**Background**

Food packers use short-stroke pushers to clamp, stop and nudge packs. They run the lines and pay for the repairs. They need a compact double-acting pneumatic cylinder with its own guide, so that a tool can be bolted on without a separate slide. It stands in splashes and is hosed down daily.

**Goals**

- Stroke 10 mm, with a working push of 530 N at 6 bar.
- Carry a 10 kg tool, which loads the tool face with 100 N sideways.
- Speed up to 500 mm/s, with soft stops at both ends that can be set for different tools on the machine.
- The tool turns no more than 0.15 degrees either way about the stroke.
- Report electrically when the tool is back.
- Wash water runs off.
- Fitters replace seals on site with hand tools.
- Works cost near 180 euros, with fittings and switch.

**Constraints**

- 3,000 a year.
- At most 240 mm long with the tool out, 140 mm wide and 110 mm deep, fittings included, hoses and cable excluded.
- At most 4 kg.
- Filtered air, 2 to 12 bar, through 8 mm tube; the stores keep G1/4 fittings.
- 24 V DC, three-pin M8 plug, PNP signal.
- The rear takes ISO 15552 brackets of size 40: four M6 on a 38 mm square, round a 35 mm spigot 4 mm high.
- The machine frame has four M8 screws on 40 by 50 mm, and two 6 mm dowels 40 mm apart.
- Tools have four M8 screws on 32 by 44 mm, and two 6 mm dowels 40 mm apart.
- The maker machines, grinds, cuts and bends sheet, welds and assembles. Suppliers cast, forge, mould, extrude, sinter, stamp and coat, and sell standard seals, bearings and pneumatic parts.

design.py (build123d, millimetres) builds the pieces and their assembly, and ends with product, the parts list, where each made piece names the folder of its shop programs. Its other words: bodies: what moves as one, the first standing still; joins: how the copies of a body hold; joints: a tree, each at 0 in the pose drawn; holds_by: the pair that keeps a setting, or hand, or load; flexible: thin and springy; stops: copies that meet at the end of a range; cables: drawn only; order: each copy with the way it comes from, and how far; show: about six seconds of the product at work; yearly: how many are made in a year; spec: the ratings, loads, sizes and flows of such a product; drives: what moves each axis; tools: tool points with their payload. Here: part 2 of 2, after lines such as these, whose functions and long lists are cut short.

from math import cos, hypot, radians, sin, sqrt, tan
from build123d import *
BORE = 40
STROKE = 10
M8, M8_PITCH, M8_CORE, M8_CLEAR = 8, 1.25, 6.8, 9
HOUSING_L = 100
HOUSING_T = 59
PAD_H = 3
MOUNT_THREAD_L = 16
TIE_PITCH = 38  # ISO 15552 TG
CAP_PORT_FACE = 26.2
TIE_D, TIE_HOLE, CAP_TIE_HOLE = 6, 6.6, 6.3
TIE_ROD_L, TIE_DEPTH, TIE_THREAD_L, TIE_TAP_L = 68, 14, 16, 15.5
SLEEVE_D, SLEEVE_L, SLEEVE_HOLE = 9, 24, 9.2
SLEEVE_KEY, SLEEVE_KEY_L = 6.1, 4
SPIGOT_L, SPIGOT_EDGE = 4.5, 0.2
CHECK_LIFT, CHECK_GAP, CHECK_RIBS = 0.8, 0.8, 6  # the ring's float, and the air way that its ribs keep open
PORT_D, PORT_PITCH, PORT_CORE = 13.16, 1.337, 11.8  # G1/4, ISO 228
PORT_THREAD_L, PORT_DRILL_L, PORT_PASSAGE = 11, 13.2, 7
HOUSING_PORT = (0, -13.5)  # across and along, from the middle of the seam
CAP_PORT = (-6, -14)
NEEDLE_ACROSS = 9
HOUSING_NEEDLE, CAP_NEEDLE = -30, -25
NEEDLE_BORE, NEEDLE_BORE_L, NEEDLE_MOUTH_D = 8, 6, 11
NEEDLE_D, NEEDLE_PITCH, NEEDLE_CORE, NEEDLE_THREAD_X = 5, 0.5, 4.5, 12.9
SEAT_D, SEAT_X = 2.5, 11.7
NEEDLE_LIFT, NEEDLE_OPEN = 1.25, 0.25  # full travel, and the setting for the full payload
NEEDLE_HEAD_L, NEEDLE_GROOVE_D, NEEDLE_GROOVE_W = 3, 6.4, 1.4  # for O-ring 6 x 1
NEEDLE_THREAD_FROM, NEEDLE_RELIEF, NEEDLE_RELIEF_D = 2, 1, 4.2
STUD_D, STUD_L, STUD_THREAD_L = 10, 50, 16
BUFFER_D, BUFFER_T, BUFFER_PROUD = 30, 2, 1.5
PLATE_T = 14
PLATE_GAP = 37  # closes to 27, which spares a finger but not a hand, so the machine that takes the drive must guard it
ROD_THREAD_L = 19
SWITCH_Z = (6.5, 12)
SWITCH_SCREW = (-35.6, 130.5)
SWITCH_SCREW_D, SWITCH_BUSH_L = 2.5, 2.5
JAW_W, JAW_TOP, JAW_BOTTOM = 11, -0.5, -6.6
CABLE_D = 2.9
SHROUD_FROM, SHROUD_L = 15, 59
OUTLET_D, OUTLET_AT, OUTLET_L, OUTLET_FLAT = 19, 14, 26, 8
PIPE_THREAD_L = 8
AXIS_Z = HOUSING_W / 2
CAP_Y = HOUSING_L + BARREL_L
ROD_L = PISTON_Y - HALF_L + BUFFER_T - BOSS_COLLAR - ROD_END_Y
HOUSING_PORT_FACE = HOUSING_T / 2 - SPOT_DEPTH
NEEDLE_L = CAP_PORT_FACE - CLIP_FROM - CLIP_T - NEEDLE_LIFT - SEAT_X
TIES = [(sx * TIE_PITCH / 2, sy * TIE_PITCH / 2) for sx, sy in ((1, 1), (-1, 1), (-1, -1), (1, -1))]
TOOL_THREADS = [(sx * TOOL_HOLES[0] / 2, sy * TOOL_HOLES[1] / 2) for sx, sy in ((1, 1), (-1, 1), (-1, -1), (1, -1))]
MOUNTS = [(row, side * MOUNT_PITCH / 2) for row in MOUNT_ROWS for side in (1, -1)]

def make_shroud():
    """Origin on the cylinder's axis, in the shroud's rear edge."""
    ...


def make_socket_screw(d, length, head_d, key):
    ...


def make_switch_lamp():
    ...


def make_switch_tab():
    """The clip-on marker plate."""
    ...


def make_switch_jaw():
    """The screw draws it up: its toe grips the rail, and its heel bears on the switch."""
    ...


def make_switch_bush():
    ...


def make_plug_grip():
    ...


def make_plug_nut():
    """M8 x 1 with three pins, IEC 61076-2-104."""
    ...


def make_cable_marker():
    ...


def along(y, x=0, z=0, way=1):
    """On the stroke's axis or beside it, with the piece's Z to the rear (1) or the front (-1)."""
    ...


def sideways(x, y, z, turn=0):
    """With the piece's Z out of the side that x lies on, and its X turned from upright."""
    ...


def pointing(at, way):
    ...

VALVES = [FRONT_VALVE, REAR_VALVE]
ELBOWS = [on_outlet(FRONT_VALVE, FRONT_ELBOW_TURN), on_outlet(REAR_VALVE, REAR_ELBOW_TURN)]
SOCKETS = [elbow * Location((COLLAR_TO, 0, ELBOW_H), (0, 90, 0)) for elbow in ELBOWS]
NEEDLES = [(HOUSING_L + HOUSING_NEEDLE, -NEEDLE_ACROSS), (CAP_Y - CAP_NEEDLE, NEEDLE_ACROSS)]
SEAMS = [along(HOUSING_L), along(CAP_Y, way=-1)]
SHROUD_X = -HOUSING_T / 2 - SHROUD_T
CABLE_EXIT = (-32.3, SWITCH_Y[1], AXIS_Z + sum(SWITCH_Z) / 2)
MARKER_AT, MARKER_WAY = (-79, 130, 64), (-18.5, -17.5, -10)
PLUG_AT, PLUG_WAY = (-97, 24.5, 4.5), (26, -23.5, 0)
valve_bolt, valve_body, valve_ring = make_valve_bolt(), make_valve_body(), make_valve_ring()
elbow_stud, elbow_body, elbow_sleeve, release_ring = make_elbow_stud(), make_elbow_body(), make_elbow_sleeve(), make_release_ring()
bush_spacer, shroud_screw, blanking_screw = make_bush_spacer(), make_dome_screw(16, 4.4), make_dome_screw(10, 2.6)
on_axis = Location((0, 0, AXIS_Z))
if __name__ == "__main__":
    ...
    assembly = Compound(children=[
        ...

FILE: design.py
        on_axis * make_switch_lamp(),  # Switch lamp-1
        on_axis * make_switch_tab(),  # Switch tab-1
        on_axis * make_switch_jaw(),  # Switch jaw-1
        on_axis * Pos(*SWITCH_SCREW, SWITCH_Z[1]) * make_switch_bush(),  # Switch bush-1
        on_axis * Pos(*SWITCH_SCREW, SWITCH_Z[1] + SWITCH_BUSH_L) * make_socket_screw(SWITCH_SCREW_D, 20, 4.5, 2),  # Switch screw-1
        pointing(MARKER_AT, MARKER_WAY) * make_cable_marker(),  # Cable marker-1
        pointing(PLUG_AT, PLUG_WAY) * make_plug_grip(),  # Plug grip-1
        pointing(PLUG_AT, PLUG_WAY) * make_plug_nut(),  # Plug nut-1
        *[valve * valve_ring for valve in VALVES],  # Valve ring
        *[valve * valve_body for valve in VALVES],  # Valve body
        *[valve * valve_bolt for valve in VALVES],  # Valve bolt
        *[elbow * elbow_stud for elbow in ELBOWS],  # Elbow stud
        *[elbow * elbow_body for elbow in ELBOWS],  # Elbow body
        *[socket * elbow_sleeve for socket in SOCKETS],  # Elbow sleeve
        *[socket * release_ring for socket in SOCKETS],  # Release ring
        along(SHROUD_FROM + SHROUD_L, way=-1) * make_shroud(),  # Shroud-1
        *[sideways(SHROUD_X, y, z) * shroud_screw for y, z in MOUNTS[2:]],  # Shroud screw
        *[sideways(HOUSING_T / 2 + PAD_H, y, z) * blanking_screw for y, z in MOUNTS],  # Blanking screw
    ])


def copies(name, count):
    return [f"{name}-{k + 1}" for k in range(count)]


def thread(male, d, pitch, start, end):
    return {"male": male, "d": d, "pitch": pitch, "from": list(start), "to": list(end)}


def cushion_threads(face, port, needle):
    return [thread(False, PORT_D, PORT_PITCH, (-face, *port), (PORT_THREAD_L - face, *port)),
            thread(False, NEEDLE_D, NEEDLE_PITCH, (NEEDLE_BORE_L - CAP_PORT_FACE, NEEDLE_ACROSS, needle), (-NEEDLE_THREAD_X, NEEDLE_ACROSS, needle))]


def put(names, way, travel):
    return {"put": [names] if isinstance(names, str) else names, "from": list(way), "travel": travel}


def cycle(seconds):
    """In and out again; the supply air first lifts the cushion seal of its own end."""
    return [step for to, front, rear in ((-STROKE, CHECK_LIFT, 0), (0, 0, CHECK_LIFT))
            for step in ({"move": {"front check": front, "rear check": rear}, "seconds": 0.1}, {"move": {"stroke": to}, "seconds": seconds})]


def air_ways(end, socket, chamber, stroke):
    """Supply passes the lifted cushion seal even with the needle shut; exhaust seats the seal, and passes only the needle."""
    port, (shut, wide) = in_place(socket, 0, 0, -8), [{"stroke": stroke, f"{end} cushion": turn} for turn in NEEDLE_RANGE]
    return [{"of": "air", "bar": 12, "in": port, "out": chamber, "open": {**shut, f"{end} check": CHECK_LIFT}},
            {"of": "air", "bar": 12, "in": chamber, "out": port, "open": wide, "shut": shut}]


def outward(place):
    return [round(v, 4) for v in place.z_axis.direction]


def in_place(place, *point):
    return [round(v, 2) for v in (place * Pos(*point)).position]


FRONT, REAR, PORT_SIDE, PAD_SIDE, ABOVE = (0, -1, 0), (0, 1, 0), (-1, 0, 0), (1, 0, 0), (0, 0, 1)
ANODISED, STAINLESS = "anodised aluminium", "stainless steel"
FLOW_VALVE = "one-way flow control valve G1/4, banjo, exhaust throttle, 12 bar"
ELBOW = "push-in elbow fitting R1/4 with sealant on the thread, for 8 mm tube, 12 bar"
SWITCH = "magnetic proximity switch for rail, 2.5 mT, element 11.5 mm behind its nose, 10-30 V DC 100 mA PNP, with lamp and 0.3 m cable"
PLUG = "moulded cable plug M8, 3 pins, 30 V"
PIPE_THREAD = [thread(True, PORT_D, PORT_PITCH, (0, 0, 0), (0, 0, -PIPE_THREAD_L))]
ENDS = [(1, "front", "Guide housing-1", REAR), (2, "rear", "Rear cap-1", FRONT)]
CHAMBERS = [[0, y, AXIS_Z + BORE / 2 - 2] for y in (HOUSING_L + SPIGOT_L + BUFFER_PROUD / 2, CAP_Y - SPIGOT_L - BUFFER_PROUD / 2)]
NEEDLE_RANGE = [360 * (lift - NEEDLE_OPEN) / NEEDLE_PITCH for lift in (0, NEEDLE_LIFT)]

product = {
    "name": "Guided pneumatic drive, 40 mm bore, 10 mm stroke",
    "yearly": 3000,
    "pieces": {
        "Guide housing": {"folder": "guide_housing", "material": "aluminium 6063-T6", "finish": ANODISED,
                          "threads": cushion_threads(HOUSING_PORT_FACE, HOUSING_PORT, HOUSING_NEEDLE) + [thread(False, TIE_D, 1, (*at, 0), (*at, -TIE_TAP_L)) for at in TIES]
                          + [thread(False, M8, M8_PITCH, (x, across, row - HOUSING_L), (x + way * MOUNT_THREAD_L, across, row - HOUSING_L))
                             for x, way in ((-HOUSING_T / 2, 1), (HOUSING_T / 2 + PAD_H, -1)) for row, across in MOUNTS]},
        "Barrel": {"folder": "barrel", "material": "aluminium 6063-T6", "finish": ANODISED},
        "Rear cap": {"folder": "rear_cap", "material": "aluminium A380", "finish": "#cbcccf paint", "threads": cushion_threads(CAP_PORT_FACE, CAP_PORT, CAP_NEEDLE)},
        "Yoke plate": {"folder": "yoke_plate", "material": "aluminium 6061-T6", "finish": ANODISED,
                       "threads": [thread(False, M8, M8_PITCH, (*at, 0), (*at, PLATE_T)) for at in TOOL_THREADS]},
        "Guide rod": {"folder": "guide_rod", "material": "stainless steel 304", "finish": "polished stainless steel"},
        "Piston rod": {"folder": "piston_rod", "material": "stainless steel 304", "finish": "polished stainless steel",
                       "threads": [thread(True, STUD_D, 1.5, (0, 0, ROD_L + STUD_L), (0, 0, ROD_L + STUD_L - STUD_THREAD_L)),
                                   thread(False, M8, M8_PITCH, (0, 0, 0), (0, 0, ROD_THREAD_L))]},
        "Bush spacer": {"folder": "bush_spacer", "material": "acetal (POM)", "finish": "white plastic"},
        "Piston half": {"folder": "piston_half", "material": "aluminium 6061-T6", "finish": "aluminium"},
        "Front boss": {"folder": "front_boss", "material": "aluminium 6061-T6", "finish": "aluminium"},
        "Rear boss": {"folder": "rear_boss", "material": "aluminium 6061-T6", "finish": "aluminium"},
        "Buffer": {"folder": "buffer", "material": "TPU", "finish": "#4a90c8 plastic"},
        "Pocket plug": {"folder": "pocket_plug", "material": "TPU", "finish": "light grey rubber"},
        "Tie rod": {"folder": "tie_rod", "material": "stainless steel 304", "finish": STAINLESS,
                    "threads": [thread(True, TIE_D, 1, (0, 0, z), (0, 0, z + TIE_THREAD_L)) for z in (0, TIE_ROD_L - TIE_THREAD_L)]},
        "Sleeve nut": {"folder": "sleeve_nut", "material": "stainless steel 303", "finish": STAINLESS,
                       "threads": [thread(False, TIE_D, 1, (0, 0, 0), (0, 0, SLEEVE_L - SLEEVE_KEY_L))]},
        "Cushion needle": {"folder": "cushion_needle", "material": "brass C360", "finish": "brass",
                           "threads": [thread(True, NEEDLE_D, NEEDLE_PITCH, (0, 0, NEEDLE_THREAD_FROM), (0, 0, NEEDLE_L - NEEDLE_HEAD_L - NEEDLE_RELIEF))]},
        "Sensor rail": {"folder": "sensor_rail", "material": "aluminium 6063-T6", "finish": ANODISED},
        "Shroud": {"folder": "shroud", "material": "aluminium 5052-H32", "finish": "aluminium"},
        "Guide bush": {"bought": "polymer sleeve bush 20x23x25, ISO 3547", "material": "acetal (POM)", "finish": "#e0d8b0 plastic"},
        "Rod bush": {"bought": "flanged polymer plain bush 16x18x17, ISO 3547", "material": "acetal (POM)", "finish": "#e0d8b0 plastic"},
        "Guide wiper": {"bought": "snap-in rod wiper 20x28x5/8 for ISO 6195 type A, polyurethane", "material": "TPU", "finish": "#3a2018 rubber"},
        "Rod seal": {"bought": "pneumatic rod seal with wiper 16x26x10, polyurethane", "material": "TPU", "finish": "#3a2018 rubber"},
        "Piston seal": {"bought": "pneumatic piston U-ring 40x32x3.25, polyurethane", "material": "TPU", "finish": "#2a6f8f rubber"},
        "Cushion seal": {"bought": "floating cushioning ring with check function 20x28x7, polyurethane", "material": "TPU", "finish": "#2a6f8f rubber"},
        "Wear ring": {"bought": "piston guide ring 40x36x4, scarf-cut", "material": "acetal (POM)", "finish": "white plastic"},
        "Magnet": {"bought": "bonded NdFeB ring magnet 36x25x3, 0.68 T, axially magnetised", "finish": "dark grey plastic", "grams": 9.5},
        "Barrel O-ring": {"bought": "ORING 37x1.5", "material": "rubber NBR"},
        "Piston O-ring": {"bought": "ORING 10x1.5", "material": "rubber NBR"},
        "Needle O-ring": {"bought": "ORING 6x1", "material": "rubber NBR"},
        "Needle circlip": {"bought": "internal circlip DIN 472 8x0.8, stainless", "material": "stainless spring steel 301", "finish": STAINLESS, "flexible": True},
        "Piston nut": {"bought": "ISO7040 M10"},
        "Socket plug": {"bought": "push-in plug for 8 mm hexagon socket, polyurethane", "material": "TPU", "finish": "light grey rubber"},
        "Plate screw": {"bought": "ISO4762 M8x20", "material": "stainless steel 304", "finish": STAINLESS},
        "Rail screw": {"bought": "ISO4026 M3x8", "material": "stainless steel 304", "finish": STAINLESS},
        "Switch screw": {"bought": "ISO4762 M2.5x20", "material": "stainless steel 304", "finish": STAINLESS},
        "Shroud screw": {"bought": "ISO7380 M8x16", "material": "stainless steel 304", "finish": STAINLESS},
        "Blanking screw": {"bought": "domed blanking screw M8x10, stainless", "material": "stainless steel 304", "finish": STAINLESS,
                           "threads": [thread(True, M8, M8_PITCH, (0, 0, 0), (0, 0, -10))]},
        "Valve bolt": {"bought": FLOW_VALVE, "material": "aluminium 6061-T6", "finish": "aluminium", "threads": PIPE_THREAD},
        "Valve body": {"bought": FLOW_VALVE, "material": "zinc", "finish": "#6f7472 paint",
                       "threads": [thread(False, PORT_D, PORT_PITCH, (OUTLET_L, 0, OUTLET_AT), (OUTLET_L - PORT_THREAD_L, 0, OUTLET_AT))]},
        "Valve ring": {"bought": FLOW_VALVE, "material": "rubber NBR", "finish": "light grey rubber"},
        "Elbow stud": {"bought": ELBOW, "material": "brass C360", "finish": "nickel", "threads": PIPE_THREAD},
        "Elbow body": {"bought": ELBOW, "material": "PBT-GF30", "finish": "black plastic"},
        "Elbow sleeve": {"bought": ELBOW, "material": "stainless steel 304", "finish": STAINLESS},
        "Release ring": {"bought": ELBOW, "material": "acetal (POM)", "finish": "#1f86d6 plastic"},
        "Switch body": {"bought": SWITCH, "material": "PA6", "finish": "#343234 plastic"},
        "Switch lamp": {"bought": SWITCH, "material": "PC", "finish": "#a8a49c plastic"},
        "Switch tab": {"bought": SWITCH, "material": "PA6", "finish": "white plastic"},
        "Switch jaw": {"bought": SWITCH, "material": "aluminium 6061-T6", "finish": "aluminium",
                       "threads": [thread(False, SWITCH_SCREW_D, 0.45, (*SWITCH_SCREW, JAW_TOP), (*SWITCH_SCREW, JAW_BOTTOM))]},
        "Switch bush": {"bought": SWITCH, "material": "stainless steel 304", "finish": STAINLESS},
        "Cable marker": {"bought": "cable marker sleeve 24 mm", "material": "PVC", "finish": "#d6d2c8 plastic"},
        "Plug grip": {"bought": PLUG, "material": "PVC", "finish": "black plastic"},
        "Plug nut": {"bought": PLUG, "material": "brass C360", "finish": "nickel"},
    },
    "bodies": {
        "frame": ["Guide housing-1"],
        "slide": ["Yoke plate-1", "Piston rod-1", "Magnet-1", "Wear ring-1", "Front boss-1", "Rear boss-1", "Piston nut-1", *copies("Plate screw", 3),
                  *[copy for name in ("Guide rod", "Socket plug", "Piston half", "Piston seal", "Piston O-ring", "Buffer") for copy in copies(name, 2)]],
        "front needle": ["Cushion needle-1", "Needle O-ring-1"],
        "rear needle": ["Cushion needle-2", "Needle O-ring-2"],
        "front ring": ["Cushion seal-1"],
        "rear ring": ["Cushion seal-2"],
    },
    "joins": [
        *[[copy, "Guide housing-1", "press"] for copy in (*copies("Guide bush", 4), "Rod bush-1")],
        *[[copy, "Guide housing-1", "snap"] for copy in (*copies("Guide wiper", 4), "Rod seal-1", "Needle circlip-1")],
        ["Needle circlip-2", "Rear cap-1", "snap"],
        *[[f"Buffer-{k}", f"Piston half-{k}", "press"] for k in (1, 2)],
        *[[f"Socket plug-{k}", f"Guide rod-{k}", "press"] for k in (1, 2)],
        *[[copy, "Rear cap-1", "press"] for copy in copies("Pocket plug", 3)],
        # Torques: plate screws 15 N m, sleeve nuts 3 N m, shroud screws 8 N m, rail screws 0.25 N m; the self-locking piston nut 15 N m above its running torque.
        *[[screw, rod, "glue"] for screw, rod in zip(copies("Plate screw", 3), (*copies("Guide rod", 2), "Piston rod-1"))],
        *[[f"Tie rod-{k}", other, "glue"] for k in (1, 2, 3, 4) for other in ("Guide housing-1", f"Sleeve nut-{k}")],
        *[[screw, "Guide housing-1", "glue"] for screw in copies("Shroud screw", 2)],
        *[[screw, "Sensor rail-1", "glue"] for screw in copies("Rail screw", 2)],
        # As sold, each elbow swivels on its stud and its release ring slides; both are drawn fixed
        *[[f"{part}-{k}", f"{seat}-{k}", how] for k in (1, 2) for part, seat, how in (
            ("Elbow body", "Elbow stud", "press"), ("Elbow sleeve", "Elbow body", "press"), ("Release ring", "Elbow sleeve", "snap"))],
    ],
    "joints": [
        {"name": "stroke", "type": "slide", "on": "frame", "moves": "slide", "at": [0, 0, AXIS_Z], "axis": list(FRONT), "range": [-STROKE, 0]},
        *[{"name": f"{end} cushion", "type": "screw", "on": "frame", "moves": f"{end} needle", "at": [-SEAT_X, y, AXIS_Z + z], "axis": list(PORT_SIDE),
           "pitch": NEEDLE_PITCH, "range": NEEDLE_RANGE, "holds_by": [f"Needle O-ring-{k}", seat]}
          for (k, end, seat, _), (y, z) in zip(ENDS, NEEDLES)],
        *[{"name": f"{end} check", "type": "slide", "on": "frame", "moves": f"{end} ring", "at": in_place(seam, 0, 0, 0), "axis": list(inward),
           "range": [0, CHECK_LIFT], "holds_by": "load"} for (_, end, _, inward), seam in zip(ENDS, SEAMS)],
    ],
    "stops": [
        {"joint": "stroke", "at": 0, "between": ["Buffer-1", "Guide housing-1"]},
        {"joint": "stroke", "at": -STROKE, "between": ["Buffer-2", "Rear cap-1"]},
        *[{"joint": f"{end} cushion", "at": at, "between": [f"Cushion needle-{k}", other]}
          for k, end, seat, _ in ENDS for at, other in zip(NEEDLE_RANGE, (seat, f"Needle circlip-{k}"))],
        *[{"joint": f"{end} check", "at": at, "between": [f"Cushion seal-{k}", seat]} for k, end, seat, _ in ENDS for at in (0, CHECK_LIFT)],
    ],
    "drives": [{"joint": "stroke", "by": ["Barrel-1", "Piston half-2"], "rated": 754, "peak": 1508, "speed": 500, "brake": False}],
    "tools": [{"on": "Yoke plate-1", "at": [0, -PLATE_GAP - PLATE_T, AXIS_Z], "payload_kg": 10}],
    # Air: 2 to 12 bar from the machine's 5/2 valve, by 8 mm tube to each elbow. The rear port drives out, the front port back.
    # 24 V DC, 0.1 A from the machine's controller: M8 plug, pin 1 plus, pin 3 minus, pin 4 the switch's signal to a PNP input, all in the one cable.
    # The switch reports "plate in": its element lies on the barrel's side, behind the magnet's travel, so that it switches only near the end of the return stroke
    "cables": [{"d": CABLE_D, "finish": "#b4b0a6 plastic", "through": [
        ["frame", list(CABLE_EXIT), [-0.35, 1, 0]],
        ["frame", [-39, 165, 73], [-0.3, 0.55, 0.8]],
        ["frame", [-42, 159.5, 84.5], [-0.4, -0.9, 0.3]],
        ["frame", [-55, 146.5, 78.5], [-1, -0.8, -0.6]],
        ["frame", list(Vector(MARKER_AT) - Vector(MARKER_WAY).normalized() * 13), list(MARKER_WAY)],
        ["frame", list(Vector(MARKER_AT) + Vector(MARKER_WAY).normalized() * 13), list(MARKER_WAY)],
        ["frame", [-110, 102, 48], [-1, -0.9, -0.6]],
        ["frame", [-131, 72, 22], [0, -1, -0.7]],
        ["frame", [-117, 46, 7], [0.9, -1, -0.25]],
        ["frame", list(PLUG_AT), list(PLUG_WAY)]]}],
    "order": [
        {"put": ["Guide housing-1"]},
        # The mandrel's collar stops each bush flush with the floor of its wiper groove.
        put(["Guide bush-1", "Guide bush-2", "Rod bush-1"], FRONT, 40),
        put(["Guide wiper-1", "Guide wiper-2", "Rod seal-1"], FRONT, 15),
        put(copies("Bush spacer", 2), REAR, 75),
        put(["Guide bush-3", "Guide bush-4"], REAR, 40),
        put(["Guide wiper-3", "Guide wiper-4", "Cushion seal-1", "Barrel O-ring-1"], REAR, 15),
        {"group": "front needle", "steps": [{"put": ["Cushion needle-1"]}, put("Needle O-ring-1", PORT_SIDE, 8)]},
        put("@front needle", PORT_SIDE, 25),
        put("Needle circlip-1", PORT_SIDE, 10),
        put(copies("Tie rod", 4), REAR, 20),
        {"group": "front half", "steps": [{"put": ["Piston half-1"]}, put(["Piston seal-1", "Piston O-ring-1", "Buffer-1"], FRONT, 10)]},
        {"group": "rear half", "steps": [{"put": ["Piston half-2"]}, put(["Piston seal-2", "Piston O-ring-2", "Buffer-2"], REAR, 10)]},
        {"group": "piston", "steps": [
            {"put": ["Piston rod-1"]}, put("Front boss-1", REAR, 75), put("@front half", REAR, 55), put("Magnet-1", REAR, 45), put("Wear ring-1", REAR, 45),
            put("@rear half", REAR, 45), put("Rear boss-1", REAR, 40), put("Piston nut-1", REAR, 15)]},
        put("@piston", REAR, 200),
        {"group": "barrel", "steps": [{"put": ["Barrel-1"]}, put("Sensor rail-1", REAR, 40), put(copies("Rail screw", 2), PORT_SIDE, 12)]},
        put("@barrel", REAR, 60),
        {"group": "rear needle", "steps": [{"put": ["Cushion needle-2"]}, put("Needle O-ring-2", PORT_SIDE, 8)]},
        {"group": "cap", "steps": [
            {"put": ["Rear cap-1"]}, put(["Cushion seal-2", "Barrel O-ring-2"], FRONT, 15), put("@rear needle", PORT_SIDE, 25), put("Needle circlip-2", PORT_SIDE, 10),
            put(copies("Pocket plug", 3), REAR, 15)]},
        put("@cap", REAR, 30),
        put(copies("Sleeve nut", 4), REAR, 30),
        # The rods stand in their bushes before the plate goes on. Its screws are tightened with the plate in: located rod, floating rod, piston rod.
        put(copies("Guide rod", 2), FRONT, 135),
        put("Yoke plate-1", FRONT, 10),
        *[put(screw, FRONT, 35) for screw in copies("Plate screw", 3)],
        put(copies("Socket plug", 2), REAR, 10),
        {"put": ["Shroud-1"], "path": [[-1, 0, 0], [0, 0, 105]]},
        put(copies("Shroud screw", 2), PORT_SIDE, 25),
        put(copies("Blanking screw", 4), PAD_SIDE, 15),
        *[put([f"{name}-{k}" for name in ("Valve ring", "Valve body", "Valve bolt")], PORT_SIDE, 15) for k in (1, 2)],
        *[put([f"{name}-{k + 1}" for name in ("Elbow stud", "Elbow body", "Elbow sleeve", "Release ring")], outward(elbow), 12) for k, elbow in enumerate(ELBOWS)],
        {"put": ["Switch body-1", "Switch lamp-1", "Switch tab-1", "Switch bush-1"], "from": list(ABOVE), "travel": 60},
        {"put": ["Switch jaw-1"], "path": [[0, 0, -16], [-40, 0, 0]]},
        put("Switch screw-1", ABOVE, 30),
        # Marker and plug come on the switch's cable, and are only laid down with it
        put("Cable marker-1", ABOVE, 20),
        put(["Plug grip-1", "Plug nut-1"], ABOVE, 20),
    ],
    "show": [
        *cycle(1),
        {"move": {"front cushion": 180, "rear cushion": 180}, "seconds": 1},
        *cycle(0.6), *cycle(0.6),
    ],
    # Mass is an estimate: 3140 g for the bare drive, and 300 g for valves, switch and shroud.
    "spec": {
        "grams": 3440, "volts": 24,
        "work": [{"drive": "stroke", "by": "fluid", "out": "stroke", "travel": STROKE, "newtons": 530, "rated": 754}],
        "loads": [{"on": "Yoke plate-1", "newtons": 100, "way": list(PAD_SIDE), "at": [0, -PLATE_GAP - PLATE_T, AXIS_Z]},
                  {"joint": "stroke", "newtons": 1508}, {"in": "Barrel-1", "bar": 12}],
        "mates": [["Guide housing-1", "G1/4"], ["Rear cap-1", "G1/4"], ["Guide housing-1", "M8"], ["Yoke plate-1", "M8"], ["Sleeve nut-1", "M6"],
                  ["Rear cap-1", f"holes {TIE_PITCH}"]],
        "flows": [*air_ways("front", SOCKETS[0], CHAMBERS[0], 0), *air_ways("rear", SOCKETS[1], CHAMBERS[1], -STROKE)],
    },
}
